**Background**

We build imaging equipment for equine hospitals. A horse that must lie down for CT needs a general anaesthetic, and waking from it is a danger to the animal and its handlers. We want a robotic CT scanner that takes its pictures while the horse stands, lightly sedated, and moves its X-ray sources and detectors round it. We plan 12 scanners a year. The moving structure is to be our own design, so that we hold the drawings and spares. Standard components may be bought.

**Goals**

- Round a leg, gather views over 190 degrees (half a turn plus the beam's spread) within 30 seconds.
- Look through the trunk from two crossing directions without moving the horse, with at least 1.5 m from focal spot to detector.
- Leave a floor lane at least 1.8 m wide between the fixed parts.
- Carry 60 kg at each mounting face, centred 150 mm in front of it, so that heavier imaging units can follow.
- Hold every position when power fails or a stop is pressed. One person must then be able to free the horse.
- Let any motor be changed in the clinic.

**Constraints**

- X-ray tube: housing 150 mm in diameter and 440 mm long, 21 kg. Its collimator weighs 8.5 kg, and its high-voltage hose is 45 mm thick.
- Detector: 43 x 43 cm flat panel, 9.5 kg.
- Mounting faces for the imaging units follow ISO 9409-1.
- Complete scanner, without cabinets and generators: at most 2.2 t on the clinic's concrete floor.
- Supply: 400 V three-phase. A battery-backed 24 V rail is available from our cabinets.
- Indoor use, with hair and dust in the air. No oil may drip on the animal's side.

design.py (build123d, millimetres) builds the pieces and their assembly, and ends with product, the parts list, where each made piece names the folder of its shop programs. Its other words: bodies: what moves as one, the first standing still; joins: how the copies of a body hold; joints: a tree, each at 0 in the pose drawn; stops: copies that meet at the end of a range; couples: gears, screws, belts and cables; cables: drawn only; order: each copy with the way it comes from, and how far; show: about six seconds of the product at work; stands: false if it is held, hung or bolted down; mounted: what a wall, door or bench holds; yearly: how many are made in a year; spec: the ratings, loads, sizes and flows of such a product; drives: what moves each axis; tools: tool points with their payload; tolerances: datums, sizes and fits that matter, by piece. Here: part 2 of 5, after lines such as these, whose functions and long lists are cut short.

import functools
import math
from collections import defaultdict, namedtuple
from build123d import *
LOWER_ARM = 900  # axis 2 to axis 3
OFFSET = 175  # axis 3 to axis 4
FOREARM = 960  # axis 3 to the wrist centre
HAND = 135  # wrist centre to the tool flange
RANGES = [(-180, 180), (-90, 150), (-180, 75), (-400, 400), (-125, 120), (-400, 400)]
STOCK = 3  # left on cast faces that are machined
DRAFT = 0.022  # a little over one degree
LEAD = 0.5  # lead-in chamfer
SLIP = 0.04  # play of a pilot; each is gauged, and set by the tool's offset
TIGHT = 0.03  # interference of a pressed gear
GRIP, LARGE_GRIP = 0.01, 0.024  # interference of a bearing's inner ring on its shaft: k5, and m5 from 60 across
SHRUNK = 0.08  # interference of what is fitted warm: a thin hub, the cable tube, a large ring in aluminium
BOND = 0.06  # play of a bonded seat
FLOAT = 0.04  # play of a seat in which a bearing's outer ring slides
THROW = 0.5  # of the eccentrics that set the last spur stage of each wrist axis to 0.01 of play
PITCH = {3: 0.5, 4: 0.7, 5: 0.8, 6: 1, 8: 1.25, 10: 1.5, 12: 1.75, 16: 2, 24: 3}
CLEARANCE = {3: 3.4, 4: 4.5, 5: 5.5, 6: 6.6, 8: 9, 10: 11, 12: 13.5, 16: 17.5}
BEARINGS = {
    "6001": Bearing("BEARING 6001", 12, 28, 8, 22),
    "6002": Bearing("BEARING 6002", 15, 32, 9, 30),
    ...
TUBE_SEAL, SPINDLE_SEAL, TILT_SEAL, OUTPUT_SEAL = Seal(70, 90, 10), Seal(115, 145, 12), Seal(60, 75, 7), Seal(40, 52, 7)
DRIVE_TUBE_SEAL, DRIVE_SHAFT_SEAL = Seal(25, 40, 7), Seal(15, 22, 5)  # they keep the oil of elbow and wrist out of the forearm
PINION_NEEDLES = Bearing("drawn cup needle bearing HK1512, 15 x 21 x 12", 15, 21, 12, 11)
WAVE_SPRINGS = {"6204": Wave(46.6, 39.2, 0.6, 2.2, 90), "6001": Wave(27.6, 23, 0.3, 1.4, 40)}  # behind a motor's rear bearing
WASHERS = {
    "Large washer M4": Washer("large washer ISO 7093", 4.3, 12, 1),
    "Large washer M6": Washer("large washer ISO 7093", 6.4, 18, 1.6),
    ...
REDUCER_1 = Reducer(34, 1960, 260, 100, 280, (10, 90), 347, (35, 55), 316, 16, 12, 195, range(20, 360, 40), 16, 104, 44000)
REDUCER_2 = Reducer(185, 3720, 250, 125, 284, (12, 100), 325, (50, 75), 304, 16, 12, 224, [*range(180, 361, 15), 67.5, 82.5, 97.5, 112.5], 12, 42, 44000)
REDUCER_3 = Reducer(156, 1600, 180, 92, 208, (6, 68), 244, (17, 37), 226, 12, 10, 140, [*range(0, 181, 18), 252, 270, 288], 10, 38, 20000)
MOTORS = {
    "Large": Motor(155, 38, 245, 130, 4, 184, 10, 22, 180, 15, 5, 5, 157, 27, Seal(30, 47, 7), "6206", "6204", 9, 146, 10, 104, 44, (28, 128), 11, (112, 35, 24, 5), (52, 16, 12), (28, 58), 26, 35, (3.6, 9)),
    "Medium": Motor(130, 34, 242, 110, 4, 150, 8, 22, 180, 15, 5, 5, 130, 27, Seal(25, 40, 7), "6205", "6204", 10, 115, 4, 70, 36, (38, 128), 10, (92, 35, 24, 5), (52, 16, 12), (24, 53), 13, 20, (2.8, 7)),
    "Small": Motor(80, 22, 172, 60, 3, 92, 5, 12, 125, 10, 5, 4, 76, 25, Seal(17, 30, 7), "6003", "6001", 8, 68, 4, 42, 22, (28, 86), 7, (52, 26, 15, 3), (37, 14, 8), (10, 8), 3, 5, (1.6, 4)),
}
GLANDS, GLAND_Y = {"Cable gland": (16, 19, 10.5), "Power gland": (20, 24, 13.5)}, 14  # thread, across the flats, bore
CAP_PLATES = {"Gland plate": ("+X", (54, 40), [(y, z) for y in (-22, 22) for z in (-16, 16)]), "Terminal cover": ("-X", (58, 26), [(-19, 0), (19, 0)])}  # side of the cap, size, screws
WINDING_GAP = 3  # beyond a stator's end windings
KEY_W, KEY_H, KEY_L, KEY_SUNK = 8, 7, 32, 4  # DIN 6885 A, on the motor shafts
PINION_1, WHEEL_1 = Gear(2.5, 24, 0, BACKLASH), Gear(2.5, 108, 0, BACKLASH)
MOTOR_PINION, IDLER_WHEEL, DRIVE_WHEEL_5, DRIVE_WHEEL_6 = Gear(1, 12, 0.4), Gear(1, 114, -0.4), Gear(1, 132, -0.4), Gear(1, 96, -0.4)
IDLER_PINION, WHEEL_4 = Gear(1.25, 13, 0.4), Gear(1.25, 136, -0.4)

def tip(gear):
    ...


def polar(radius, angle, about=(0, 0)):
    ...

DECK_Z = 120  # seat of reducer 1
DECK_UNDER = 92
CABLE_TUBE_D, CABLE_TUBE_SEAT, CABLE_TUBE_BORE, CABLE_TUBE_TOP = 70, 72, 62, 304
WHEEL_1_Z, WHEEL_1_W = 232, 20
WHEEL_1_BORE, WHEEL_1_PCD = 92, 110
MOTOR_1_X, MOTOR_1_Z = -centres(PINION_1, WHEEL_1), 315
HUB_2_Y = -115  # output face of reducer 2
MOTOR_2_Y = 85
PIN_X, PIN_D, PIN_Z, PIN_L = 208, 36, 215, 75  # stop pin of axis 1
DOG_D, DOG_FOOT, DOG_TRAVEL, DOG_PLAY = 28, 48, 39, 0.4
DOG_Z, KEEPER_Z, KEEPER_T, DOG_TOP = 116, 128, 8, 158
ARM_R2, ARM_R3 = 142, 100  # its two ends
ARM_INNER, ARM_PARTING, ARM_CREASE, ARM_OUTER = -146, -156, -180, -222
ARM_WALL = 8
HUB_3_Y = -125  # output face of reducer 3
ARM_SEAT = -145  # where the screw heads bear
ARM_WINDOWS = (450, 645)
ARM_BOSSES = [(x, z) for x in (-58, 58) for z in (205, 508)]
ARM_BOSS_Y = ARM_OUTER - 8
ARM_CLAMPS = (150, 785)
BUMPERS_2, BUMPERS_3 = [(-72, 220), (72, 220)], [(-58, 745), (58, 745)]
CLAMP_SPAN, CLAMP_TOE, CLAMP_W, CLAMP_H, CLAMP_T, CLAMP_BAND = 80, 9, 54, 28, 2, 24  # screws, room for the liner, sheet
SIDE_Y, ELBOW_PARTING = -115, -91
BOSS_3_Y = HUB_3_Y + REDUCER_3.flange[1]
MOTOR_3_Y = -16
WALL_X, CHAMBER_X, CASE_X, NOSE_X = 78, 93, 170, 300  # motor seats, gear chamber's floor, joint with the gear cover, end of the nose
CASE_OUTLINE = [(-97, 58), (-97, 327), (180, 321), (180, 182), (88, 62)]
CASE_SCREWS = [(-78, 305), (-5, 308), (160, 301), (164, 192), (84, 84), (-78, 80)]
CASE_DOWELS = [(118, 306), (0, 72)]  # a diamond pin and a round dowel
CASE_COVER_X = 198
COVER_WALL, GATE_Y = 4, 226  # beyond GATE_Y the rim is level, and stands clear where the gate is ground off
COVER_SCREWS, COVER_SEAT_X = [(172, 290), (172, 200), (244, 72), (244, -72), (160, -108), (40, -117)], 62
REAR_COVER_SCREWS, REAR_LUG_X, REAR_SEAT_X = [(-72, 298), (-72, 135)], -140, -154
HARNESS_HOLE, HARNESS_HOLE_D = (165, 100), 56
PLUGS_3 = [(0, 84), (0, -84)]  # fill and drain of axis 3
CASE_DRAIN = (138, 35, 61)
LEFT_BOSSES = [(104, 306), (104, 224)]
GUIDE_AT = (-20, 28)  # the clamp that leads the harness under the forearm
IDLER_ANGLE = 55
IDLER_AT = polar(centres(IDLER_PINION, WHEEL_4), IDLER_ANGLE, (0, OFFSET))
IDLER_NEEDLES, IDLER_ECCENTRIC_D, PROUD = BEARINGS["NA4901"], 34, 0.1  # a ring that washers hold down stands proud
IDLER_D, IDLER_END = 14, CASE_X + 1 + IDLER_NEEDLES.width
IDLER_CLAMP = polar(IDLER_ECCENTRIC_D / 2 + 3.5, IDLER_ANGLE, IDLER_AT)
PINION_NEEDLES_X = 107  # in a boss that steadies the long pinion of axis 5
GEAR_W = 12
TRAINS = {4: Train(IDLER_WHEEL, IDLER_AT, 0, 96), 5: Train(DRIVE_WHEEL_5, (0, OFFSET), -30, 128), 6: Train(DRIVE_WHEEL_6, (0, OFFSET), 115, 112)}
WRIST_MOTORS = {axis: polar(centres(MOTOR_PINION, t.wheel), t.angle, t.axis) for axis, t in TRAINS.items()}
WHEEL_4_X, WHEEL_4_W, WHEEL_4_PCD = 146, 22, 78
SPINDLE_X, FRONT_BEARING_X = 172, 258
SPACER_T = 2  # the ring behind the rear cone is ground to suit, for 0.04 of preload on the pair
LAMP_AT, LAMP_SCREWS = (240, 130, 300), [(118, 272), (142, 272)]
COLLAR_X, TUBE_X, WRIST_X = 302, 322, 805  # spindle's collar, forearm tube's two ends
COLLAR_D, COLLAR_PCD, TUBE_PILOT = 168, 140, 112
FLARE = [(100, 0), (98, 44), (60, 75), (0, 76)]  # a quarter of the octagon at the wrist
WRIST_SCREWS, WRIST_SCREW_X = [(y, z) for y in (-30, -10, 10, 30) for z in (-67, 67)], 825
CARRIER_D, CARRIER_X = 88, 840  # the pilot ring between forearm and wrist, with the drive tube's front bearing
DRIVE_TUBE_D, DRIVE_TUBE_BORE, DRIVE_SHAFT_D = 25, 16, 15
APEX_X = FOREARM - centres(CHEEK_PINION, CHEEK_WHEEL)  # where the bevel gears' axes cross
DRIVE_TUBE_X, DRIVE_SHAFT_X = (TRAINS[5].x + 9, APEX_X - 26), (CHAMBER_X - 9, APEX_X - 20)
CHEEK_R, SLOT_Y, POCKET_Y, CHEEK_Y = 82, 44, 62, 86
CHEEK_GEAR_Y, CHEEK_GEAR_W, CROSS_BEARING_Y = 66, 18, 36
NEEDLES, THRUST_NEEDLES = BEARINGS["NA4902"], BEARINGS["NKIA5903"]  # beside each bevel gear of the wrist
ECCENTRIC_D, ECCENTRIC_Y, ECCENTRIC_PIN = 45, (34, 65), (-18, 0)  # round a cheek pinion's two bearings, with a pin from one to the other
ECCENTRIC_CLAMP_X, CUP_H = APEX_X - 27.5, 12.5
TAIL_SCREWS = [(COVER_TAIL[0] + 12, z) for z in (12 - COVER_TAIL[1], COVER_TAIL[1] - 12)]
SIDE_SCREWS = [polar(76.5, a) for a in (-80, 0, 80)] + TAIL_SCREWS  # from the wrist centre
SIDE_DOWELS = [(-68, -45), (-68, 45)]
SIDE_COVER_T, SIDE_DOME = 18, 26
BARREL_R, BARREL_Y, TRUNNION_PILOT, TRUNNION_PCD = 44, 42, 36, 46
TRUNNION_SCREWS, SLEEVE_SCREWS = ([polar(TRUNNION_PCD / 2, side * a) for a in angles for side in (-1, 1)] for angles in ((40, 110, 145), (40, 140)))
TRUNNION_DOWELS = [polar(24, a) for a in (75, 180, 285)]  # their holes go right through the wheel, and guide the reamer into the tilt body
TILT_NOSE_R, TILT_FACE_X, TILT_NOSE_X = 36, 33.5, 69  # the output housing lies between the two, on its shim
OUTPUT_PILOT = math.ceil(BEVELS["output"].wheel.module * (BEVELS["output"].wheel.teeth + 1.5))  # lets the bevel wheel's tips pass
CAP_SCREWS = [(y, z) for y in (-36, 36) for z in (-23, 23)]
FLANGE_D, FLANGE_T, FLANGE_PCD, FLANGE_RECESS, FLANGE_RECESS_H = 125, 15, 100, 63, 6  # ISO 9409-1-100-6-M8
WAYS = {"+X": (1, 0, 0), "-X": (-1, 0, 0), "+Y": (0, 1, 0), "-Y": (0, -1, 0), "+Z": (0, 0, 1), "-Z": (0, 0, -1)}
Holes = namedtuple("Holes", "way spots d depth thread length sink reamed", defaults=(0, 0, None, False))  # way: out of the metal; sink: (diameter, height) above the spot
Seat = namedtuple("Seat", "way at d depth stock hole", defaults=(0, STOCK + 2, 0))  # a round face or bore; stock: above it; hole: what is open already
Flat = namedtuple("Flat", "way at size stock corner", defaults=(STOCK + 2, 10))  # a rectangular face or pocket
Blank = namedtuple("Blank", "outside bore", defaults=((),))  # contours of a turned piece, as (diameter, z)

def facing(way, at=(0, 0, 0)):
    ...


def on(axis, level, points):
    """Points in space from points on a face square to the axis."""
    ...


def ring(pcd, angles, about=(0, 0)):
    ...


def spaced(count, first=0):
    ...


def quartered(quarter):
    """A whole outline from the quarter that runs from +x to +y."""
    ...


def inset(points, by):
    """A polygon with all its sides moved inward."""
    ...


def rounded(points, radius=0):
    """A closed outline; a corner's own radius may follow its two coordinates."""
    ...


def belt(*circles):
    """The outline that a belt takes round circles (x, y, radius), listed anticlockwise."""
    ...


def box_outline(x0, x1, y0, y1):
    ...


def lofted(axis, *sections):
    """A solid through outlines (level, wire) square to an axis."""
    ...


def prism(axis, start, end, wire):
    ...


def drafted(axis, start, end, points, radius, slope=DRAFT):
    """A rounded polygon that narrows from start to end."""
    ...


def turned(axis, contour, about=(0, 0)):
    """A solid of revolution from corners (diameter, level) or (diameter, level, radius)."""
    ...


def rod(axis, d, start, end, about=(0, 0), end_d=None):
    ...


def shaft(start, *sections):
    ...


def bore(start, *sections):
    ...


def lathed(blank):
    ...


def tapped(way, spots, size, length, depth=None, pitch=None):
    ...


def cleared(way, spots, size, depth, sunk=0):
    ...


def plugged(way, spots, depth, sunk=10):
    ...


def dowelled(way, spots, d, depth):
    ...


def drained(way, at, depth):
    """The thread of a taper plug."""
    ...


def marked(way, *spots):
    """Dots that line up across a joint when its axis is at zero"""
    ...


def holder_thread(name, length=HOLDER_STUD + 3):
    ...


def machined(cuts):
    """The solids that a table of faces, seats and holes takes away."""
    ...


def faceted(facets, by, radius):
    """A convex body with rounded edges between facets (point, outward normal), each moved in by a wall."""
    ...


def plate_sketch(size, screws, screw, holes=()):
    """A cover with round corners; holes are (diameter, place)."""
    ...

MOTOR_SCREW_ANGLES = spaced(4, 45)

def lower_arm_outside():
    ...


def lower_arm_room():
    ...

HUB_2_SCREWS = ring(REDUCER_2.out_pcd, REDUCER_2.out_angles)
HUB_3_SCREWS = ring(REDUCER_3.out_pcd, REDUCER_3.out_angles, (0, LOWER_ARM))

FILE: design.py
LOWER_ARM_CUTS = {
    "seat of reducer 2": Seat("+Y", (0, HUB_2_Y + 4, 0), REDUCER_2.carrier + SLIP, 4, 0),
    "seat of reducer 3": Seat("+Y", (0, HUB_3_Y + 3, LOWER_ARM), REDUCER_3.carrier + SLIP, 3, 0),
    "bumper screws": tapped("+Y", on("Y", ARM_INNER, BUMPERS_2 + BUMPERS_3), 8, 13),
    "screws of axis 2": cleared("-Y", on("Y", ARM_SEAT, HUB_2_SCREWS), REDUCER_2.out_screw, 35, 22),
    "screws of axis 3": cleared("-Y", on("Y", ARM_SEAT, HUB_3_SCREWS), REDUCER_3.out_screw, 25, 22),
    "fixture holes": Holes("-Y", on("Y", ARM_OUTER, [(x, z) for x in (-16, 16) for z in ARM_WINDOWS]), 6.6, ARM_WALL + 1),
    "drain holes": Holes("-Y", on("Y", ARM_OUTER, [(0, -56), (0, LOWER_ARM + 26)]), 14, 24),
    "equipment bosses": tapped("-Y", on("Y", ARM_BOSS_Y, ARM_BOSSES), 8, 13),
    "clamp screws": tapped("-Y", on("Y", ARM_BOSS_Y, [(x, z) for z in ARM_CLAMPS for x in (-CLAMP_SPAN / 2, CLAMP_SPAN / 2)]), 6, 12),
    "zero mark of axis 2": marked("+X", (ARM_R2, -165, 0)),
    "zero mark of axis 3": marked("+Z", (0, -165, LOWER_ARM + ARM_R3)),
}


def make_lower_arm():
    with BuildPart() as arm:
        add(lower_arm_outside())
        add(lower_arm_room(), mode=Mode.SUBTRACT)
        add(machined(LOWER_ARM_CUTS), mode=Mode.SUBTRACT)
    return arm.part


# ================================================================ Elbow
ELBOW_WALL = [(ELBOW_PARTING, -126), (-30, -129), (228, -112), (250, -88), (250, 108), (180, 172), (180, 321), (ELBOW_PARTING, 327)]
SIDE_BOSSES = [(-108, 282), (28, 282), (-104, 200)]
CHAMBER = [(-89, 128), (-45, 84), (45, 84), (80, 110), (150, 212), (146, 284), (104, 293), (80, 312), (28, 312), (8, 294), (-56, 292), (-89, 262)]


def wall_back(y):
    """The drafted back of the elbow's front wall."""
    return WALL_X - (250 - y) * DRAFT


@functools.cache
def arm_housing_outside():
    side = lambda by, front: rounded(inset([(front, 46), (front, 327), (-150, 327), (-192, 190), (-162, 74), (-60, 56)], by), 24 - by)
    lug = [(116, 50), (156, 66), (150, 104), (98, 146), (74, 116)]
    with BuildPart() as housing:
        add(prism("X", 60, 110, rounded(ELBOW_WALL, 14)))
        add(prism("Z", -200, 400, rounded([(wall_back(-100), -100), (98, -100), (90, 270), (wall_back(270), 270)])), mode=Mode.INTERSECT)
        add(prism("X", WALL_X + 2, CASE_X + STOCK, rounded(CASE_OUTLINE, 18)))  # gear case
        add(lofted("Y", (SIDE_Y, side(14, 90)), (SIDE_Y + 14, side(0.3, 122)), (ELBOW_PARTING, side(0, 124))))  # side wall
        add(lofted("Y", (ELBOW_PARTING + 1, rounded([(60, 135), (60, 313), (-140, 313), (-177, 190), (-156, 110)], 14)), (SIDE_Y + 11, rounded([(56, 139), (56, 309), (-136, 309), (-172, 190), (-153, 114)], 12))), mode=Mode.SUBTRACT)
        add(turned("Y", [(0, ELBOW_PARTING), (262, ELBOW_PARTING), (258, -52, 10), (214, -24, 8), (190, MOTOR_3_Y + STOCK, 3), (0, MOTOR_3_Y + STOCK)]))  # boss of axis 3
        add(drafted("Y", -94, SIDE_Y - 22, lug, 9, 0.06))  # stop lug of axis 3
        add(drafted("Y", SIDE_Y - 23, SIDE_Y + 10, inset(lug, 11), 6, 0.06), mode=Mode.SUBTRACT)
        add(rod("Y", 254, SIDE_Y - 30, ELBOW_PARTING, end_d=250), mode=Mode.SUBTRACT)
        for spot in SIDE_BOSSES:
            add(rod("Y", 30, SIDE_Y + 2, SIDE_Y - 4, spot, 25))
        for y, z in REAR_COVER_SCREWS:
            add(drafted("Y", SIDE_Y + 9, y + 11, box_outline(REAR_LUG_X - 2, REAR_LUG_X + 20, z - 11, z + 11), 4))
    return housing.part


@functools.cache
def arm_housing_rooms():
    chamber = prism("X", CHAMBER_X, CASE_X + 10, rounded(CHAMBER, 12)) - rod("X", 42, CHAMBER_X - 1, PINION_NEEDLES_X + PINION_NEEDLES.width + 4, WRIST_MOTORS[5], 34)
    reducer = turned("Y", [(0, SIDE_Y), (202, SIDE_Y), (202, -36, 6), (188, -28, 6), (102, -28), (102, MOTOR_3_Y + 10), (0, MOTOR_3_Y + 10)])
    return chamber, reducer


def wrist_motor_screws(axis):
    return ring(MOTORS["Small"].pcd, spaced(4, 45 + TRAINS[axis].angle), WRIST_MOTORS[axis])


ARM_HOUSING_CUTS = {
    "reducer 3 face": Seat("-Y", (0, BOSS_3_Y, 0), 248, stock=4, hole=198),
    "reducer 3 pilot": Seat("-Y", (0, BOSS_3_Y, 0), REDUCER_3.body + SLIP, 33, 0, 198),
    "reducer 3 screws": tapped("-Y", on("Y", BOSS_3_Y, ring(REDUCER_3.pcd, spaced(REDUCER_3.count, 15))), REDUCER_3.screw, 23),
    "equipment bosses": tapped("-Y", on("Y", SIDE_Y - 4, SIDE_BOSSES), 8, 16, 16),
    "motor 3 face": Flat("+Y", (-22, MOTOR_3_Y, 0), (176, 220), 4, 25),
    "motor 3 pilot": Seat("+Y", (0, MOTOR_3_Y, 0), MOTORS["Medium"].pilot + SLIP, 5, 0, 100),
    "motor 3 screws": tapped("+Y", on("Y", MOTOR_3_Y, ring(MOTORS["Medium"].pcd, MOTOR_SCREW_ANGLES)), MOTORS["Medium"].screw, 17, 17),
    "oil plugs": plugged("+Y", on("Y", MOTOR_3_Y, PLUGS_3), 15, 1),
    **{f"left boss {k + 1}": Seat("+Y", at, 24, stock=2) for k, at in enumerate(on("Y", CASE_OUTLINE[2][0] - 1, LEFT_BOSSES))},
    "left boss threads": tapped("+Y", on("Y", CASE_OUTLINE[2][0] - 1, LEFT_BOSSES), 8, 16),
    "drain plug": drained("-Z", CASE_DRAIN, 25),
    "hose holder": holder_thread("elbow"),
    "zero mark": marked("-Y", (0, SIDE_Y, 145)),
    "gear cover face": Flat("+X", (CASE_X, 42, 192), (300, 290)),
    "idler bearing seat": Seat("+X", (CHAMBER_X, *IDLER_AT), BEARINGS["6001"].d, BEARINGS["6001"].width, 0),
    "idler relief": Seat("+X", (CHAMBER_X - BEARINGS["6001"].width, *IDLER_AT), 22, 1, 1),
    "drive shaft bearing seat": Seat("+X", (CHAMBER_X, 0, OFFSET), BEARINGS["6002"].d + FLOAT, BEARINGS["6002"].width + 1.5, 0),
    "gear cover screws": tapped("+X", on("X", CASE_X, CASE_SCREWS), 8, 18),
    "gear cover dowels": dowelled("+X", on("X", CASE_X, CASE_DOWELS), 6, 10),
    **{f"motor {axis} face": Seat("-X", (WALL_X, *at), 108, stock=9) for axis, at in WRIST_MOTORS.items()},
    **{f"motor {axis} pilot": Seat("-X", (WALL_X, *at), MOTORS["Small"].pilot + SLIP, 3.5, 0) for axis, at in WRIST_MOTORS.items()},
    **{f"motor {axis} pinion hole": Seat("-X", (WALL_X + 3.5, *at), 24, 13, 0) for axis, at in WRIST_MOTORS.items()},
    "way for pinion 5": Holes("-X", on("X", WALL_X + 16, [WRIST_MOTORS[5]]), 17, 31),
    "needle bush seat": Seat("-X", (WALL_X + 16.5, *WRIST_MOTORS[5]), PINION_NEEDLES.d - TIGHT, PINION_NEEDLES_X + PINION_NEEDLES.width - WALL_X - 16.5, 0),  # R6, as a drawn cup needs in aluminium
    "wrist motor screws": tapped("-X", on("X", WALL_X, sum(map(wrist_motor_screws, TRAINS), [])), 5, 9.5),
    "harness hole": Seat("-X", (WALL_X, *HARNESS_HOLE), HARNESS_HOLE_D, 18, 4),
    "cover screws": tapped("-X", [Vector(wall_back(y), y, z) for y, z in COVER_SCREWS], 6, 20, 20),
    **{f"cover lug {k + 1}": Flat("-X", (REAR_LUG_X, y + 3, z), (44, 40), 4) for k, (y, z) in enumerate(REAR_COVER_SCREWS)},
    "rear cover screws": tapped("-X", on("X", REAR_LUG_X, REAR_COVER_SCREWS), 6, 13),
}


def make_arm_housing():
    with BuildPart() as housing:
        add(arm_housing_outside())
        add(arm_housing_rooms(), mode=Mode.SUBTRACT)
        add(machined(ARM_HOUSING_CUTS), mode=Mode.SUBTRACT)
    return housing.part


# The cover's facets, each a point and the way it looks: one bulge over the wrist motors, one over motor 3.
COVER_HIGH = [((130, 0, 0), (1, 0, 0)), ((0, -130, 0), (0, -1, 0)), ((WALL_X, 0, 325), (-0.03, 0.022, 1)), ((WALL_X, 167, 0), (-DRAFT, 1, 0)), ((0, 0, 78), (-0.05, 0, -1)),
              ((-168, 0, 320), (-1, 0.1, 0.42)), ((-232, 0, 170), (-1, 0.1, -0.35)), ((-160, 160, 200), (-1, 0.9, 0.3)), ((-180, -91, 250), (-1, -0.75, 0.1))]
COVER_LOW = [((130, 0, 0), (1, 0, 0)), ((0, -44, 0), (0, -1, 0)), ((WALL_X, 240, 0), (-DRAFT, 1, 0)), ((WALL_X, 100, -106), (-0.12, 0.08, -1)), ((WALL_X, 208, 125), (-0.12, 0.93, 1)),
             ((-160, 0, 40), (-1, 0.03, 0)), ((-152, 0, -30), (-1, 0.03, -0.42)), ((0, 0, 190), (0, 0, 1))]
VENTS = [(-24 + 52 * k, 20 + 52 * k) for k in range(4)]


ELBOW_COVER_HOLES = cleared("-X", on("X", COVER_SEAT_X, COVER_SCREWS) + on("X", REAR_SEAT_X, REAR_COVER_SCREWS), 6, 18)


@functools.cache
def elbow_cover_outside():
    with BuildPart() as cover:
        add([faceted(COVER_HIGH, 0, 16), faceted(COVER_LOW, 0, 20)])
        add(lofted("X", (WALL_X + 2, rounded(inset(ELBOW_WALL, 0.5), 14)), (COVER_SEAT_X - 2, rounded(inset(ELBOW_WALL, 1), 14)), (30, rounded(inset(ELBOW_WALL, 21), 8))))  # flared foot
    return cover.part


@functools.cache
def elbow_cover_casting():
    with BuildPart() as cover:
        add(elbow_cover_outside())
        add([faceted(COVER_HIGH, COVER_WALL, 16), faceted(COVER_LOW, COVER_WALL, 20)], mode=Mode.SUBTRACT)
        for spots, seat, foot, flare in ((COVER_SCREWS, COVER_SEAT_X, 90, 11), (REAR_COVER_SCREWS, REAR_SEAT_X, REAR_LUG_X, 34)):  # scoops for the screws
            for spot in spots:
                add(turned("X", [(0, foot), (28, foot), (28, seat), (flare + 7, seat - 56), (0, seat - 56)], spot) & elbow_cover_outside())
                add(turned("X", [(0, seat), (21, seat), (flare, seat - 56), (0, seat - 56)], spot), mode=Mode.SUBTRACT)
        for y0, y1 in VENTS:
            add(prism("X", -200, -120, rounded(box_outline(y0, y1, -46, 28), 8)), mode=Mode.SUBTRACT)
        add(prism("Z", -200, 400, rounded([(wall_back(-200), -200), (200, -200), (200, 300), (wall_back(GATE_Y), 300), (wall_back(GATE_Y), GATE_Y)])), mode=Mode.SUBTRACT)
        add(prism("Y", -200, ELBOW_PARTING + 2, rounded(box_outline(-300, 200, -200, 400))), mode=Mode.SUBTRACT)
        add(turned("Y", [(0, -100), (268, -100), (264, -50), (220, -20), (208, -14), (0, -14)]), mode=Mode.SUBTRACT)  # round the boss of axis 3
        add(prism("X", 0, 100, rounded([(-100, -134.5), (-50, -132.5), (-19.5, -110), (-13.5, -104), (-13.5, 104), (-19.5, 110), (-50, 132.5), (-100, 134.5)])), mode=Mode.SUBTRACT)
    return cover.part


def make_elbow_cover():
    with BuildPart() as cover:
        add(elbow_cover_casting())
        add(machined({"screws": ELBOW_COVER_HOLES}), mode=Mode.SUBTRACT)
    return cover.part


AXIS_4 = (0, OFFSET)


@functools.cache
def gear_cover_outside():
    with BuildPart() as cover:
        add(lofted("X", (CASE_X - STOCK, rounded(CASE_OUTLINE, 18)), (CASE_COVER_X - 10, rounded(inset(CASE_OUTLINE, 0.5), 17.5)), (CASE_COVER_X, rounded(inset(CASE_OUTLINE, 9), 12))))
        add(turned("X", [(0, 180), (190, 180), (187, 215, 40), (176, 240, 60), (172, NOSE_X + STOCK), (0, NOSE_X + STOCK)], AXIS_4))
        add(drafted("X", CASE_X - STOCK, CASE_COVER_X, box_outline(GUIDE_AT[0] - 15, GUIDE_AT[0] + 15, GUIDE_AT[1] - 52, 100), 8))  # tongue for the harness
    return cover.part


def gear_cover_room():
    return turned("X", [(0, 150), (134, 150), (134, 194), (128, 194), (128, 261), (134, 261), (134, 320), (0, 320)], AXIS_4)


CASE_SCREW_X = CASE_X + 14
GEAR_COVER_CUTS = {
    "joint face": Flat("-X", (CASE_X, 42, 152), (300, 370)),
    "rear bearing seat": Seat("-X", (CASE_X, *AXIS_4), BEARINGS["32920"].d, SPINDLE_X + BEARINGS["32920"].width - CASE_X, 0, 124),
    "eccentric seat": Seat("-X", (CASE_X, *polar(THROW, IDLER_ANGLE + 90, IDLER_AT)), IDLER_ECCENTRIC_D, IDLER_END + 2 - CASE_X, 0),
    "eccentric screw": tapped("-X", on("X", CASE_X, [IDLER_CLAMP]), 4, 11),
    "dowels": dowelled("-X", on("X", CASE_X, CASE_DOWELS), 6, 10),
    "nose face": Seat("+X", (NOSE_X, *AXIS_4), 180, hole=130),
    "seal seat": Seat("+X", (NOSE_X, *AXIS_4), SPINDLE_SEAL.d, SPINDLE_SEAL.width, 0, 130),
    "front bearing seat": Seat("+X", (NOSE_X - SPINDLE_SEAL.width, *AXIS_4), BEARINGS["32920"].d, NOSE_X - SPINDLE_SEAL.width - FRONT_BEARING_X, 0, 124),
    "cover screws": cleared("+X", on("X", CASE_SCREW_X, CASE_SCREWS), 8, 18, 15),
    "oil plug": plugged("+X", on("X", CASE_COVER_X - 2, [(124, 222)]), 30),
    "lamp screws": tapped("+X", on("X", CASE_COVER_X, LAMP_SCREWS), 5, 10),
    "clamp screws": tapped("+X", on("X", CASE_COVER_X, [(GUIDE_AT[0], GUIDE_AT[1] + side * CLAMP_SPAN / 2) for side in (-1, 1)]), 6, 10),
    "zero mark": marked("+Z", (NOSE_X - 7, 0, OFFSET + 86.5)),
}


def make_gear_cover():
    with BuildPart() as cover:
        add(gear_cover_outside())
        add(gear_cover_room(), mode=Mode.SUBTRACT)
        add(machined(GEAR_COVER_CUTS), mode=Mode.SUBTRACT)
    return cover.part


# ================================================================ Forearm and wrist
def flare_outline(scale_y=1, scale_z=1, radius=8):
    return rounded([(y * scale_y, z * scale_z, radius * bool(y and z)) for y, z in quartered(FLARE)])


@functools.cache
def forearm_outside():
    with BuildPart() as tube:
        add(turned("X", [(0, TUBE_X - STOCK), (160, TUBE_X - STOCK), (160, 346, 6), (127, 364, 12), (100, 700), (100, 740), (0, 740)]))
        add(lofted("X", (704, flare_outline(0.42, 0.5, 14)), (768, flare_outline(1, 1, 10)), (WRIST_X + STOCK, flare_outline(1, 1, 10))))
    return tube.part


@functools.cache
def forearm_room():
    with BuildPart() as room:
        add(turned("X", [(0, TUBE_X - 10), (106, TUBE_X - 10), (106, 356), (110, 366), (85, 700), (82, WRIST_X + 10), (0, WRIST_X + 10)]))
        add(lofted("X", (722, flare_outline(0.34, 0.42, 12)), (766, flare_outline(0.68, 0.62, 12)), (WRIST_X - 14, flare_outline(0.68, 0.62, 12))))
    return room.part


FOREARM_CUTS = {
    "rear face": Seat("-X", (TUBE_X, 0, 0), 166, hole=102),
    "rear pilot": Seat("-X", (TUBE_X, 0, 0), TUBE_PILOT + SLIP, 7, 0, 102),
    "spindle screws": tapped("-X", on("X", TUBE_X, ring(COLLAR_PCD, spaced(8, 22.5))), 8, 16),
    "front face": Flat("+X", (WRIST_X, 0, 0), (222, 174)),
    "front pilot": Seat("+X", (WRIST_X, 0, 0), CARRIER_D + SLIP, 8, 0, 80),
    "wrist screws": tapped("+X", on("X", WRIST_X, WRIST_SCREWS), 8, 17),
    "hose holder": holder_thread("forearm"),
}


def make_forearm_tube():
    with BuildPart() as tube:
        add(forearm_outside())
        add(forearm_room(), mode=Mode.SUBTRACT)
        add(machined(FOREARM_CUTS), mode=Mode.SUBTRACT)
    return tube.part


def cheek_outline(x=0, by=0):
    """A cheek's rim and its cover: round about axis 5, with a tail over the pinion."""
    return belt((x, 0, CHEEK_R - by), *((x + u, z, 12 - by) for u, z in TAIL_SCREWS[::-1]))


def nose_outline(by=0):
    """The nose of the tilt body, with the output housing and its cap: round, with an ear for two screws at each side."""
    (y, z), r, middle = CAP_SCREWS[-1], 6 + by, (0, 0, TILT_NOSE_R + by)
    return belt((y, z, r), middle, (-y, z, r), (-y, -z, r), middle, (y, -z, r))


def wrist_slot():
    """The room in which the tilt body swings."""
    swing, wrist = max(map(abs, RANGES[4])), (FOREARM, 0)
    corner = polar(30, swing + 90, polar(200, swing, wrist))
    with BuildPart() as slot:
        add(prism("Y", -SLOT_Y, SLOT_Y, rounded([(FOREARM - 30 / math.sin(math.radians(swing)), 0), corner, (FOREARM + 110, corner[1]), (FOREARM + 110, -corner[1]), (corner[0], -corner[1])])))
        add(rod("Y", 2 * BARREL_R + 4, -SLOT_Y, SLOT_Y, wrist))
        for angle in (-swing, swing):
            add(Pos(FOREARM, 0, 0) * Rot(0, angle, 0) * prism("X", 0, 150, nose_outline(1.5)))
    return slot.part


@functools.cache
def wrist_fork_outside():
    with BuildPart() as fork:
        add(prism("X", WRIST_X, FOREARM, rounded([(y, z, 8 * bool(y and z)) for y, z in quartered([(84, 0), (83, 48), (66, 68), (46, 68), (38, 58), (0, 59)])])))
        add(lofted("X", (WRIST_X - STOCK, flare_outline(1, 1, 10)), (WRIST_X + 22, flare_outline(1, 1, 10)), (WRIST_X + 32, flare_outline(0.8, 0.74, 10))))
        for side in (-1, 1):
            add(prism("Y", side * (SLOT_Y - 4), side * (CHEEK_Y + STOCK), cheek_outline(FOREARM)))
    return fork.part


@functools.cache
def wrist_fork_room():  # but for the slot
    with BuildPart() as room:
        add(wrist_slot())
        for side in (-1, 1):
            add(turned("Y", [(0, side * 30), (69, side * 30), (69, side * (POCKET_Y + STOCK)), (137, side * (POCKET_Y + STOCK), 3), (137, side * 100), (0, side * 100)], (FOREARM, 0)))
    with BuildPart() as gears:
        add(rod("X", CARRIER_D - 4, WRIST_X - 10, CARRIER_X + 8))
        add(prism("X", CARRIER_X, APEX_X, rounded(box_outline(-34, 34, -25.5, 25.5), 5)))
        add(turned("Y", [(0, -33), (36, -33), (36, 8), (50, 17), (50, 34), (0, 34)], (APEX_X, 0)))
    return room.part, gears.part


def cheek_cuts(side, way):
    at = lambda x, y, z=0: (x, side * y, -side * z)
    spots = lambda points: on("Y", side * CHEEK_Y, [(FOREARM + u, z) for u, z in points])
    name = "left" if side > 0 else "right"
    return {
        f"{name} cover face": Flat(way, at(FOREARM - 20, CHEEK_Y), (210, 186), 4),
        f"{name} wheel pocket": Seat(way, at(FOREARM, CHEEK_Y), 143, CHEEK_Y - POCKET_Y, 1, 66),
        f"{name} bearing seat": Seat(way, at(FOREARM, POCKET_Y), BEARINGS["61812"].d, BEARINGS["61812"].width, 0, 66),
        f"{name} seal seat": Seat(way, at(FOREARM, POCKET_Y - BEARINGS["61812"].width), TILT_SEAL.d, 9, 1, 66),
        f"{name} pinion pocket": Seat(way, at(APEX_X, CHEEK_Y, THROW), ECCENTRIC_D + 5, CHEEK_Y - POCKET_Y, 1),
        f"{name} washer pocket": Seat(way, at(ECCENTRIC_CLAMP_X, CHEEK_Y), 16, CHEEK_Y - ECCENTRIC_Y[1] + PROUD, 1),
        f"{name} eccentric seat": Seat(way, at(APEX_X, POCKET_Y, THROW), ECCENTRIC_D, POCKET_Y - ECCENTRIC_Y[0] + 1.5, 0),
        f"{name} eccentric screw": tapped(way, [Vector(at(ECCENTRIC_CLAMP_X, ECCENTRIC_Y[1] - PROUD))], 4, 13),
        f"{name} cover screws": tapped(way, spots(SIDE_SCREWS), 4, 10),
        f"{name} cover dowels": dowelled(way, spots(SIDE_DOWELS), 5, 8),
    }


WRIST_FORK_CUTS = {
    "joint face": Flat("-X", (WRIST_X, 0, 0), (222, 174)),
    "pilot": Seat("-X", (WRIST_X, 0, 0), CARRIER_D + SLIP, 9, 0, 82),
    "wrist screws": cleared("-X", on("X", WRIST_X, WRIST_SCREWS), 8, WRIST_SCREW_X - WRIST_X + 1),
    "upper screw pocket": Flat("+Z", (WRIST_SCREW_X + 11, 0, 60), (22, 86), 20, 6),
    "lower screw pocket": Flat("-Z", (WRIST_SCREW_X + 11, 0, -60), (22, 86), 20, 6),
    "upper oil plug": plugged("+Z", [Vector(862, 0, 55)], 32),
    "lower oil plug": plugged("-Z", [Vector(862, 0, -55)], 32),
    "zero mark": marked("+X", (FOREARM + CHEEK_R, SLOT_Y + 6, 0)),
    **cheek_cuts(1, "+Y"),
    **cheek_cuts(-1, "-Y"),
}


def make_wrist_fork():
    with BuildPart() as fork:
        add(wrist_fork_outside())
        add(wrist_fork_room(), mode=Mode.SUBTRACT)
        add(machined(WRIST_FORK_CUTS), mode=Mode.SUBTRACT)
    return fork.part


@functools.cache
def side_cover_outside():
    with BuildPart() as cover:
        add(lofted("Z", (-2, cheek_outline()), (SIDE_COVER_T - 4, cheek_outline(by=0.3)), (SIDE_COVER_T, cheek_outline(by=4))))
        add(turned("Z", [(0, 5), (146, 5), (142, SIDE_COVER_T + 1, 2), (76, SIDE_DOME, 10), (0, SIDE_DOME)]))
        add(lofted("Z", *((z, belt(*((*at, r) for at in TAIL_SCREWS))) for z, r in ((SIDE_COVER_T - 5, 11.5), (SIDE_COVER_T + 3, 10.5)))))  # rib across the tail
    return cover.part


def side_cover_room():
    return turned("Z", [(0, -3), (102, -3), (96, 8, 3), (70, SIDE_DOME - 7, 10), (0, SIDE_DOME - 7)])


SIDE_SCREW_Z = 12
SIDE_COVER_CUTS = {
    "joint face": Flat("-Z", (-20, 0, 0), (226, 186), 3),
    "eccentric seat": Seat("-Z", (APEX_X - FOREARM, THROW, 0), ECCENTRIC_D, CUP_H, 0),
    "dowels": dowelled("-Z", on("Z", 0, SIDE_DOWELS), 5, 7),
    "cover screws": cleared("+Z", on("Z", SIDE_SCREW_Z, SIDE_SCREWS), 4, 15, 10),
}


def make_side_cover():
    with BuildPart() as cover:
        add(side_cover_outside())
        add(side_cover_room(), mode=Mode.SUBTRACT)
        add(machined(SIDE_COVER_CUTS), mode=Mode.SUBTRACT)
    return cover.part


@functools.cache
def tilt_body_outside():
    with BuildPart() as body:
        add(rod("Y", 2 * BARREL_R, -BARREL_Y - 2, BARREL_Y + 2))
        add(prism("X", 0, TILT_FACE_X + 2, nose_outline()))
        split(bisect_by=Plane.YZ.offset(TILT_FACE_X + 2), keep=Keep.BOTTOM)
    return body.part


@functools.cache
def tilt_body_room():
    with BuildPart() as room:
        add(turned("Y", [(0, -55), (31, -55), (31, -35), (46, -35), (62, -29, 3), (62, 29, 3), (31, 29), (31, 55), (0, 55)]))
        add(rod("X", OUTPUT_PILOT - 9, 0, TILT_FACE_X + 10))
    return room.part

TILT_BODY_CUTS = {
    "nose face": Seat("+X", (TILT_FACE_X, 0, 0), 108, stock=3, hole=55),
    "way for the bevel wheel": Seat("+X", (TILT_FACE_X, 0, 0), OUTPUT_PILOT + SLIP, 17.5, 0, 55),
    "cap screws": tapped("+X", on("X", TILT_FACE_X, CAP_SCREWS), 6, 15),
    "left face": Seat("+Y", (0, BARREL_Y, 0), 94, stock=3, hole=29),
    "left pilot": Seat("+Y", (0, BARREL_Y, 0), TRUNNION_PILOT + SLIP, 14, 0, 29),
    "wheel screws": tapped("+Y", on("Y", BARREL_Y, TRUNNION_SCREWS), 6, 14, 14),
    "wheel dowels": dowelled("+Y", on("Y", BARREL_Y, TRUNNION_DOWELS), 6, 9),
    "right face": Seat("-Y", (0, -BARREL_Y, 0), 94, stock=3, hole=29),
    "right pilot": Seat("-Y", (0, -BARREL_Y, 0), TRUNNION_PILOT + SLIP, 9, 0, 29),
    "sleeve screws": tapped("-Y", on("Y", -BARREL_Y, SLEEVE_SCREWS), 5, 9, 9),
}


def nose_shim_sketch():  # sets the depth of the output bevel wheel
    with BuildSketch() as shim:
        add(Face(nose_outline()))
        Circle(OUTPUT_PILOT / 2 + 0.2, mode=Mode.SUBTRACT)
        with Locations(*CAP_SCREWS):
            Circle(CLEARANCE[6] / 2, mode=Mode.SUBTRACT)
    return shim.sketch


def make_tilt_body():
    with BuildPart() as body:
        add(tilt_body_outside())
        add(tilt_body_room(), mode=Mode.SUBTRACT)
        add(machined(TILT_BODY_CUTS), mode=Mode.SUBTRACT)
    return body.part


# ================================================================ Servo motors, in three sizes; the shaft points to -z
def octagon(m):
    half = m.width / 2
    return quartered([(half, half - m.corner), (half - m.corner, half)])


def tie_spots(m):
    """The frame's screw ports, by which each shield is held."""
    return ring(m.tie_pcd, spaced(4, 90 - m.tie_angle))


def lid_spots(m):
    """The cap is the same extrusion turned end for end, so the lid's screws have threads of their own and leave brake and resolver fast."""
    return ring(m.tie_pcd, spaced(4, m.tie_angle))


def frame_bore(m):
    return m.stator - m.bored


def winding_room(m):
    """The ring that the end windings need: its two diameters, and where it begins and ends."""
    return m.air - 4, m.stator - 4, m.stack[0] - m.coil - WINDING_GAP, m.stack[1] + m.coil + WINDING_GAP


def resolver_z(m):
    return m.rear + m.shield


def brake_z(m):
    return m.rear - 3 - m.brake[1]


def brake_spots(m):
    return ring(m.brake[0] - 3 * m.brake[3], spaced(3))


def lead_spot(m, angle):
    """Where leads pass the rear shield, between brake and frame."""
    return polar((m.brake[0] + frame_bore(m)) / 4, angle)


PHASE_ANGLE, BRAKE_ANGLE = 180, 200


def earth_spot(m):
    """Where the earth core is screwed to the rear shield."""
    return Vector(0, (m.resolver[0] + 10 + frame_bore(m)) / 4, resolver_z(m) + 2)


def front_shield_blank(m):
    bearing = BEARINGS[m.front]
    end = m.front_z + bearing.width
    boss = [(bearing.d + 11, end)] if end > m.flange + 3 else []
    return Blank(shaft(-m.pilot_h, (m.pilot, 0), (m.pcd + 2.4 * m.screw, m.flange), (m.stator - SLIP, m.flange + 3), *boss),
                 bore(-m.pilot_h, (m.seal.d, m.seal.width - m.pilot_h), (m.seal.bore + 7, m.front_z - 2), (bearing.d - 6, m.front_z), (bearing.d, end)))


def front_shield_cuts(m):
    return {"mounting holes": cleared("+Z", on("Z", m.flange, ring(m.pcd, MOTOR_SCREW_ANGLES)), m.screw, m.flange + 1),
            "tie screws": cleared("-Z", on("Z", m.tie + 1, tie_spots(m)), m.tie, m.flange - m.tie, m.tie + 2)}


def front_shield_outline(m):
    return box_outline(-m.width / 2, m.width / 2, -m.width / 2, m.width / 2)


def make_front_shield(size):
    m = MOTORS[size]
    inner, outer, floor, end = winding_room(m)
    with BuildPart() as shield:
        add(lathed(front_shield_blank(m)))
        add(prism("Z", -10, 40, rounded(front_shield_outline(m))), mode=Mode.INTERSECT)
        if floor < m.flange:  # a long stator's end winding lies in a recess
            add(turned("Z", box_outline(inner, outer, floor, end)), mode=Mode.SUBTRACT)
        add(machined(front_shield_cuts(m)), mode=Mode.SUBTRACT)
    return shield.part


def motor_profile(m, start, end, ports):
    """A length of the extrusion from which frame and terminal cap are sawn."""
    with BuildPart() as profile:
        with BuildSketch(Plane.XY.offset(start)):
            Polygon(*octagon(m), align=None)
            Circle(frame_bore(m) / 2, mode=Mode.SUBTRACT)
            with Locations(*ports):
                Circle((m.tie - PITCH[m.tie]) / 2, mode=Mode.SUBTRACT)
        extrude(amount=end - start)
    return profile.part


def frame_seats(m):
    _, outer, _, end = winding_room(m)
    relief = [(outer, end)] if outer > frame_bore(m) else []
    return bore(m.flange, (m.stator, m.stack[1]), *relief, (frame_bore(m), m.rear - 4, 0), (frame_bore(m) + 1, m.rear))


def motor_frame_cuts(m):
    return {f"{end} tie screws": tapped(way, on("Z", z, tie_spots(m)), m.tie, 4 * m.tie, 4 * m.tie) for end, way, z in (("front", "-Z", m.flange), ("rear", "+Z", m.rear))}


def make_motor_frame(size):
    m = MOTORS[size]
    with BuildPart() as frame:
        add(motor_profile(m, m.flange, m.rear, tie_spots(m)))
        add(lathed(Blank(frame_seats(m))), mode=Mode.SUBTRACT)
        add(machined(motor_frame_cuts(m)), mode=Mode.SUBTRACT)
    return frame.part


def rear_shield_blank(m):
    bearing, (d, height, _) = BEARINGS[m.back], m.resolver
    across = 2 * math.ceil(math.hypot(*octagon(m)[0])) + 2
    return Blank(shaft(m.rear - 3, (frame_bore(m) + 1 - SLIP, m.rear), (across, resolver_z(m), 0), (frame_bore(m) - 0.6, resolver_z(m) + 2), (d + 10, resolver_z(m) + height)),
                 bore(m.rear - 3, (bearing.d + FLOAT, m.rear - 3 + bearing.width + WAVE_SPRINGS[m.back].height), (bearing.d - 8, resolver_z(m)), (d, resolver_z(m) + height)))


def rear_shield_cuts(m):
    return {"brake screws": tapped("-Z", on("Z", m.rear - 3, brake_spots(m)), m.brake[3], m.brake[3] + 7),
            "tie screws": cleared("+Z", on("Z", resolver_z(m) - m.tie - 1, tie_spots(m)), m.tie, m.shield - m.tie, m.tie + 2),
            "lid screws": tapped("+Z", on("Z", resolver_z(m), lid_spots(m)), m.tie, m.shield + 1, m.shield + 1),
            "earth screw": tapped("+Z", [earth_spot(m)], 4, 9),
            "phase hole": Holes("-Z", on("Z", m.rear - 3, [lead_spot(m, PHASE_ANGLE)]), m.lead[1], m.shield + 6),
            "brake lead hole": Holes("-Z", on("Z", m.rear - 3, [lead_spot(m, BRAKE_ANGLE)]), 4, m.shield + 6)}


def make_rear_shield(size):
    m = MOTORS[size]
    with BuildPart() as shield:
        add(lathed(rear_shield_blank(m)))
        add(prism("Z", 0, m.length, rounded(octagon(m))), mode=Mode.INTERSECT)
        add(machined(rear_shield_cuts(m)), mode=Mode.SUBTRACT)
    return shield.part


def gland_z(m):
    return m.length - m.lid - 20


def gland_holes(m):
    """The large motors take two cables through the cap's side, the small ones one through the lid."""
    if m.width < 100:
        return {"Cable gland": tapped("+Z", [Vector(0, 0, m.length)], GLANDS["Cable gland"][0], m.lid + 1, m.lid + 1, 1.5)}
    return {name: tapped("+X", [Vector(m.width / 2, y, gland_z(m))], GLANDS[name][0], 20, 20, 1.5) for name, y in (("Power gland", -GLAND_Y), ("Cable gland", GLAND_Y))}


def plate_seat(m, name):
    way = CAP_PLATES[name][0]
    return facing(way, (WAYS[way][0] * m.width / 2, 0, gland_z(m) + 5 * (way == "-X")))


def cap_plate_sketch(name):
    way, size, screws = CAP_PLATES[name]
    return plate_sketch(size, screws, 3, [(GLANDS[gland][0] + 0.5, (holes.spots[0].Y, 0)) for gland, holes in gland_holes(MOTORS["Large"]).items() if holes.way == way])


def terminal_cap_cuts(m):
    cuts = {"lid screws": cleared("+Z", on("Z", m.length - m.lid, lid_spots(m)), m.tie, m.length - m.lid - resolver_z(m) + 1)}
    if m.width > 100:
        cuts |= gland_holes(m) | {name: tapped(way, [plate_seat(m, name).from_local_coords(at) for at in screws], 3, 7) for name, (way, _, screws) in CAP_PLATES.items()}
        cuts["window"] = Holes("-X", [plate_seat(m, "Terminal cover").origin], 18, 13)
    return cuts


def make_terminal_cap(size):
    m = MOTORS[size]
    with BuildPart() as cap:
        add(motor_profile(m, resolver_z(m), m.length - m.lid, lid_spots(m)))
        add(machined(terminal_cap_cuts(m)), mode=Mode.SUBTRACT)
    return cap.part


def motor_lid_sketch(m):
    with BuildSketch() as lid:
        Polygon(*octagon(m), align=None)
        with Locations(*lid_spots(m)):
            Circle(CLEARANCE[m.tie] / 2, mode=Mode.SUBTRACT)
    return lid.sketch


def make_motor_lid(size):
    m = MOTORS[size]
    with BuildPart() as lid:
        extrude(Pos(0, 0, m.length - m.lid) * motor_lid_sketch(m), m.lid, dir=(0, 0, 1))
        if m.width < 100:
            add(machined(gland_holes(m)), mode=Mode.SUBTRACT)
    return lid.part


STEM_L = 20  # how deep a wrist pinion's stem sits in its motor shaft


def motor_shaft_blank(m):
    front, back, (nose_d, nose_l) = BEARINGS[m.front], BEARINGS[m.back], m.nose
    seat, end = m.front_z + front.width, resolver_z(m) + m.resolver[1]
    body = [(front.bore + GRIP, seat, LEAD * (front.bore > nose_d + 1)), (front.bore + 5, min(seat + 3, m.stack[0] - 2)), (m.hub + 6, m.stack[0]), (m.hub + TIGHT, m.stack[1] + 2), (m.brake[2], m.rear - 3), (back.bore + GRIP, resolver_z(m)), (m.resolver[2] + GRIP, end)]
    if m.width < 100:
        return Blank(shaft(-nose_l, *body), bore(-nose_l, (nose_d, STEM_L + 4 - nose_l), (0, end)))
    return Blank(shaft(-nose_l, (nose_d, -m.pilot_h - 1, 1), *body))


def key_z(m):
    return KEY_L / 2 + 6 - m.nose[1]


def brake_flat(m):
    """How far the flat that drives the brake disc lies from the axis."""
    return BEARINGS[m.back].bore / 2 + 0.5


def make_motor_shaft(size):
    m = MOTORS[size]
    with BuildPart() as spindle:
        add(lathed(motor_shaft_blank(m)))
        add(prism("X", brake_flat(m), 30, rounded(box_outline(-20, 20, brake_z(m), m.rear))), mode=Mode.SUBTRACT)
        if m.width > 100:
            with BuildSketch(Plane.YZ.offset(m.nose[0] / 2 - KEY_SUNK)):
                with Locations((0, key_z(m))):
                    SlotOverall(KEY_L, KEY_W, rotation=90)
            extrude(amount=KEY_H, mode=Mode.SUBTRACT)
    return spindle.part


def make_stator(size):
    m = MOTORS[size]
    (a, b), coil_in, coil_out = m.stack, m.air + 4, m.stator - 7
    with BuildPart() as stator:
        add(turned("Z", [(m.air, a), (coil_in, a), (coil_in, a - m.coil, 3), (coil_out, a - m.coil, 3), (coil_out, a), (m.stator - 1, a), (m.stator - BOND, a + LEAD), (m.stator - BOND, b - LEAD), (m.stator - 1, b),
                         (coil_out, b), (coil_out, b + m.coil, 3), (coil_in, b + m.coil, 3), (coil_in, b), (m.air, b)]))
    return stator.part


def make_rotor(size):
    m = MOTORS[size]
    with BuildPart() as rotor:
        add(lathed(Blank(shaft(m.stack[0], (m.air - 1.2, m.stack[1])), bore(m.stack[0], (m.hub, m.stack[1])))))
        with Locations((0, 0, sum(m.stack) / 2)):
            with PolarLocations(m.air / 2, 8):
                Box(7, 1.5, m.stack[1] - m.stack[0], mode=Mode.SUBTRACT)  # gaps between the magnets
    return rotor.part


def make_brake(size):
    m = MOTORS[size]
    (d, height, hole, size_of_screw), z = m.brake, brake_z(m)
    disc = d - 6 * size_of_screw
    with BuildPart() as brake:
        add(turned("Z", [(hole + 8.4, z), (d, z), (d, z + height), (BEARINGS[m.back].d + 1, z + height), (BEARINGS[m.back].d + 1, z + height - 2), (hole + 8.4, z + height - 2), (hole + 8.4, z + 12.1), (disc + 1, z + 12.1), (disc + 1, z + 5.9), (hole + 8.4, z + 5.9)]))
        add(machined({"screws": brake_screws(m)}), mode=Mode.SUBTRACT)
    return brake.part


def brake_screws(m):
    return cleared("-Z", on("Z", brake_z(m) + m.brake[3], brake_spots(m)), m.brake[3], m.brake[1], m.brake[3] + 1)


def make_brake_disc(size):
    m = MOTORS[size]
    (d, _, hole, size_of_screw), z = m.brake, brake_z(m)
    with BuildPart() as disc:
        add(lathed(Blank(shaft(z + 1, (hole + 8, z + 6), (d - 6 * size_of_screw, z + 12, 0), (hole + 8, z + 20)))))
        with BuildSketch(Plane.XY.offset(z)):
            Circle((hole + BOND) / 2)
            with Locations((brake_flat(m) + BOND / 2, 0)):
                Rectangle(10, hole, align=(Align.MIN, Align.CENTER), mode=Mode.SUBTRACT)
        extrude(amount=25, mode=Mode.SUBTRACT)
    return disc.part


def sleeve(d, hole, start, end):
    with BuildPart() as part:
        add(lathed(Blank(shaft(start, (d, end)), bore(start, (hole, end)))))
    return part.part


def make_resolver_stator(size):
    m = MOTORS[size]
    return sleeve(m.resolver[0] - BOND, m.resolver[0] * 0.5 + 1, resolver_z(m), resolver_z(m) + m.resolver[1])


def make_resolver_rotor(size):
    m = MOTORS[size]
    return sleeve(m.resolver[0] * 0.5, m.resolver[2], resolver_z(m), resolver_z(m) + m.resolver[1])


# ================================================================ Cycloidal reducers: the output face lies on z = 0, the motor is toward -z; their insides are not drawn
REDUCERS = {1: REDUCER_1, 2: REDUCER_2, 3: REDUCER_3}
INPUT_END = {1: WHEEL_1_Z - DECK_Z, 2: MOTOR_2_Y - HUB_2_Y - MOTORS["Large"].pilot_h - 1, 3: MOTOR_3_Y - HUB_3_Y - MOTORS["Medium"].pilot_h - 1}
INPUT_RIB = (36, 44)
WHEEL_1_SCREWS = ring(WHEEL_1_PCD, spaced(6))


def case_holes(r):
    return cleared("+Z", on("Z", -r.flange[0], ring(r.pcd, spaced(r.count, 180 / r.count))), r.screw, r.flange[1] - r.flange[0] + 1)


def carrier_holes(r):
    return tapped("+Z", on("Z", 0, ring(r.out_pcd, r.out_angles)), r.out_screw, 2 * r.out_screw)


def input_holes():
    return tapped("-Z", on("Z", -INPUT_END[1], WHEEL_1_SCREWS), 6, 10.5, 10.5)


def make_reducer_case(axis):
    r = REDUCERS[axis]
    with BuildPart() as case:
        add(lathed(Blank(shaft(-r.case[1], (r.body, -r.flange[1], 1), (r.flange_d, -r.flange[0], 1), (r.body, -r.case[0], 1)), bore(-r.case[1], (r.carrier - 9.9, -r.case[0])))))
        add(machined({"screws": case_holes(r)}), mode=Mode.SUBTRACT)
    return case.part


def make_reducer_carrier(axis):
    r = REDUCERS[axis]
    with BuildPart() as carrier:
        add(lathed(Blank(shaft(-r.length, (r.carrier, -r.case[1] - 0.05), (r.carrier - 10, 0.05 - r.case[0]), (r.carrier, 0)),
                         bore(-r.length, (r.bore + 0.1, -INPUT_RIB[1] - 0.05, 0), (r.bore + 9, 0.05 - INPUT_RIB[0]), (r.bore + 0.1, 0, 0)))))
        add(machined({"screws": carrier_holes(r)}), mode=Mode.SUBTRACT)
    return carrier.part


def make_reducer_input(axis):
    r, end = REDUCERS[axis], -INPUT_END[axis]
    journal = [(r.bore, -INPUT_RIB[1]), (r.bore + 8, -INPUT_RIB[0]), (r.bore, -24)]
    with BuildPart() as gear:
        if axis == 1:
            add(lathed(Blank(shaft(end - 6, (WHEEL_1_BORE - SLIP, end), (124, end + 10), *journal), bore(end - 6, (82, -24)))))
            add(machined({"screws": input_holes()}), mode=Mode.SUBTRACT)
        else:
            nose_d, nose_l = MOTORS["Large" if axis == 2 else "Medium"].nose
            add(lathed(Blank(shaft(end, *journal))))
            add([rod("Z", nose_d - GRIP, end - 1, end + nose_l), keyway(nose_d, end - 1, end + nose_l)], mode=Mode.SUBTRACT)
    return gear.part


def keyway_top(d):
    return d / 2 + KEY_H - KEY_SUNK + 0.3


def keyway(d, start, end):
    return prism("Z", start, end, rounded(box_outline(0, keyway_top(d), -KEY_W / 2, KEY_W / 2)))


# Their z is the place along the link that carries them.
Turned = namedtuple("Turned", "blank cuts gear teeth flats", defaults=({}, None, None, ()))  # flats: hexagons (across, start, end)
MOTOR_NOSE_X = WALL_X + MOTORS["Small"].nose[1]
PINION_1_TOP = MOTOR_1_Z - MOTORS["Medium"].pilot_h - 1
SHOULDER_4 = SPINDLE_X + 4  # where the drive tube's rear bearing begins
CHEEK_GEAR_END = CHEEK_GEAR_Y + CHEEK_GEAR_W
CROSS_STUB_D, CROSS_STUB = 13.5, (17, 33.5)
SLEEVE_Y = (34, CHEEK_GEAR_Y - WASHERS["Thrust washer 24x42"].thick)
CROSS_COLLAR_Y = SLEEVE_Y[0] + THRUST_NEEDLES.width
HUB_6_Y = CROSS_COLLAR_Y + 4
CROSS_STEP = 17  # where the cross shaft grows from its thin end to the pinion's hexagon
SPINDLE_END = SPINDLE_X - SPACER_T
SPINDLE_SEAL_X = SHOULDER_4 + BEARINGS["6005"].width + 3  # beyond the drive tube's rear bearing, which floats
END_FLOAT = 0.05  # of the drive shaft between its two thrust washers
OUTPUT_END, OUTPUT_STUB_D, OUTPUT_STUB = HAND - FLANGE_T + 2, 25, (28, 50)
FLANGE_FLOOR = HAND - FLANGE_RECESS_H
RUN_OUT, RUN_OUT_D = 7, 10.2  # the neck behind a stem pinion's teeth, where the hob runs out
NEEDLE_TRACK = PINION_NEEDLES.bore - 0.03  # the shank of the pinion of axis 5


def stem_pinion(axis):
    x, shank = TRAINS[axis].x, NEEDLE_TRACK if axis == 5 else 14
    blank = Blank(shaft(MOTOR_NOSE_X - STEM_L, (MOTORS["Small"].nose[0] + TIGHT, MOTOR_NOSE_X), (shank, x - 1 - RUN_OUT, 0), (RUN_OUT_D, x - 1, 0), (tip(MOTOR_PINION), x + GEAR_W + 1, 0)))
    return Turned(blank, {}, MOTOR_PINION, (x - 1, x + GEAR_W + 1))


def wheel(gear, start, width, hole, before=(), after=(), first=None, cuts={}, seat=()):
    """A gear wheel with its hubs before and after the teeth, and perhaps a seat at the start of its bore."""
    first = start if first is None else first
    outside = shaft(first, *before, (tip(gear), start + width, 0), *after)
    return Turned(Blank(outside, bore(first, *seat, (hole, outside[-1][1]))), cuts, gear, (start, start + width))


TURNED = {
    "Stop pin": Turned(Blank([*shaft(PIN_Z - PIN_L, (PIN_D, PIN_Z, 2)), (20, PIN_Z), (20, PIN_Z + 6), (24, PIN_Z + 6), (24, PIN_Z + 28), (20, PIN_Z + 30)]), {"tommy hole": Holes("+X", [Vector(PIN_D / 2, 0, PIN_Z - 14)], 8, PIN_D + 1)}),
    "Stop dog": Turned(Blank(shaft(DOG_Z, (DOG_FOOT, KEEPER_Z - DOG_PLAY / 2, 1), (DOG_D, DOG_TOP, 2)))),
    "Cable tube": Turned(Blank(shaft(DECK_UNDER - 5, (CABLE_TUBE_SEAT + 5, DECK_UNDER), (CABLE_TUBE_SEAT + SHRUNK, DECK_Z - 1), (CABLE_TUBE_D, CABLE_TUBE_TOP, 1)), bore(DECK_UNDER - 5, (CABLE_TUBE_BORE, CABLE_TUBE_TOP)))),
    "Centre wheel": wheel(WHEEL_1, WHEEL_1_Z, WHEEL_1_W, WHEEL_1_BORE, cuts={"screws": cleared("+Z", on("Z", WHEEL_1_Z + WHEEL_1_W, WHEEL_1_SCREWS), 6, WHEEL_1_W + 1),
                                                                             **{f"lightening hole {k + 1}": Seat("+Z", at, 50, WHEEL_1_W + 0.5, 1) for k, at in enumerate(on("Z", WHEEL_1_Z + WHEEL_1_W, ring(188, spaced(8, 22.5))))}}),
    "Axis 1 pinion": wheel(PINION_1, WHEEL_1_Z - 2, WHEEL_1_W + 4, MOTORS["Medium"].nose[0] - TIGHT, after=[(42, PINION_1_TOP)]),
    "Axis 4 pinion": stem_pinion(4),
    "Axis 5 pinion": stem_pinion(5),
    "Axis 6 pinion": stem_pinion(6),
    "Idler wheel": wheel(IDLER_WHEEL, TRAINS[4].x, GEAR_W, IDLER_D - TIGHT, after=[(26, TRAINS[4].x + 22)]),
    "Idler shaft": Turned(Blank(shaft(CHAMBER_X - 8, (12 + GRIP, CHAMBER_X), (IDLER_D, WHEEL_4_X - 2, 0.3), (tip(IDLER_PINION), WHEEL_4_X + WHEEL_4_W + 1, 0), (IDLER_D, CASE_X + 1, 0.3), (12 + GRIP, IDLER_END))), {}, IDLER_PINION, (WHEEL_4_X - 2, WHEEL_4_X + WHEEL_4_W + 1)),
    "Axis 4 wheel": wheel(WHEEL_4, WHEEL_4_X, WHEEL_4_W, 40, after=[(112, SPINDLE_END), (56 - SLIP, SHOULDER_4 - 1.5)], seat=[(100, WHEEL_4_X + 9)], cuts={"screws": cleared("-Z", on("Z", WHEEL_4_X + 9, ring(WHEEL_4_PCD, spaced(6))), 8, 16)}),
    "Idler eccentric": Turned(Blank(shaft(CASE_X - PROUD, (IDLER_ECCENTRIC_D - SLIP, IDLER_END + 2)), bore(CASE_X - PROUD, (20, IDLER_END + 2))),
                              {"bearing seat": Seat("-Z", (0, -THROW, CASE_X - PROUD), IDLER_NEEDLES.d, IDLER_END - CASE_X + PROUD, 0, 20), "tommy hole": Holes("-Z", [Vector(0, 14.2, CASE_X - PROUD)], 2.5, 5)}),
    "Axis 5 drive wheel": wheel(DRIVE_WHEEL_5, TRAINS[5].x, GEAR_W, DRIVE_TUBE_D - TIGHT, after=[(37, SPINDLE_END), (31, SHOULDER_4 - 2)], seat=[(16, TRAINS[5].x + 3), (DRIVE_SHAFT_SEAL.d, DRIVE_TUBE_X[0])]),
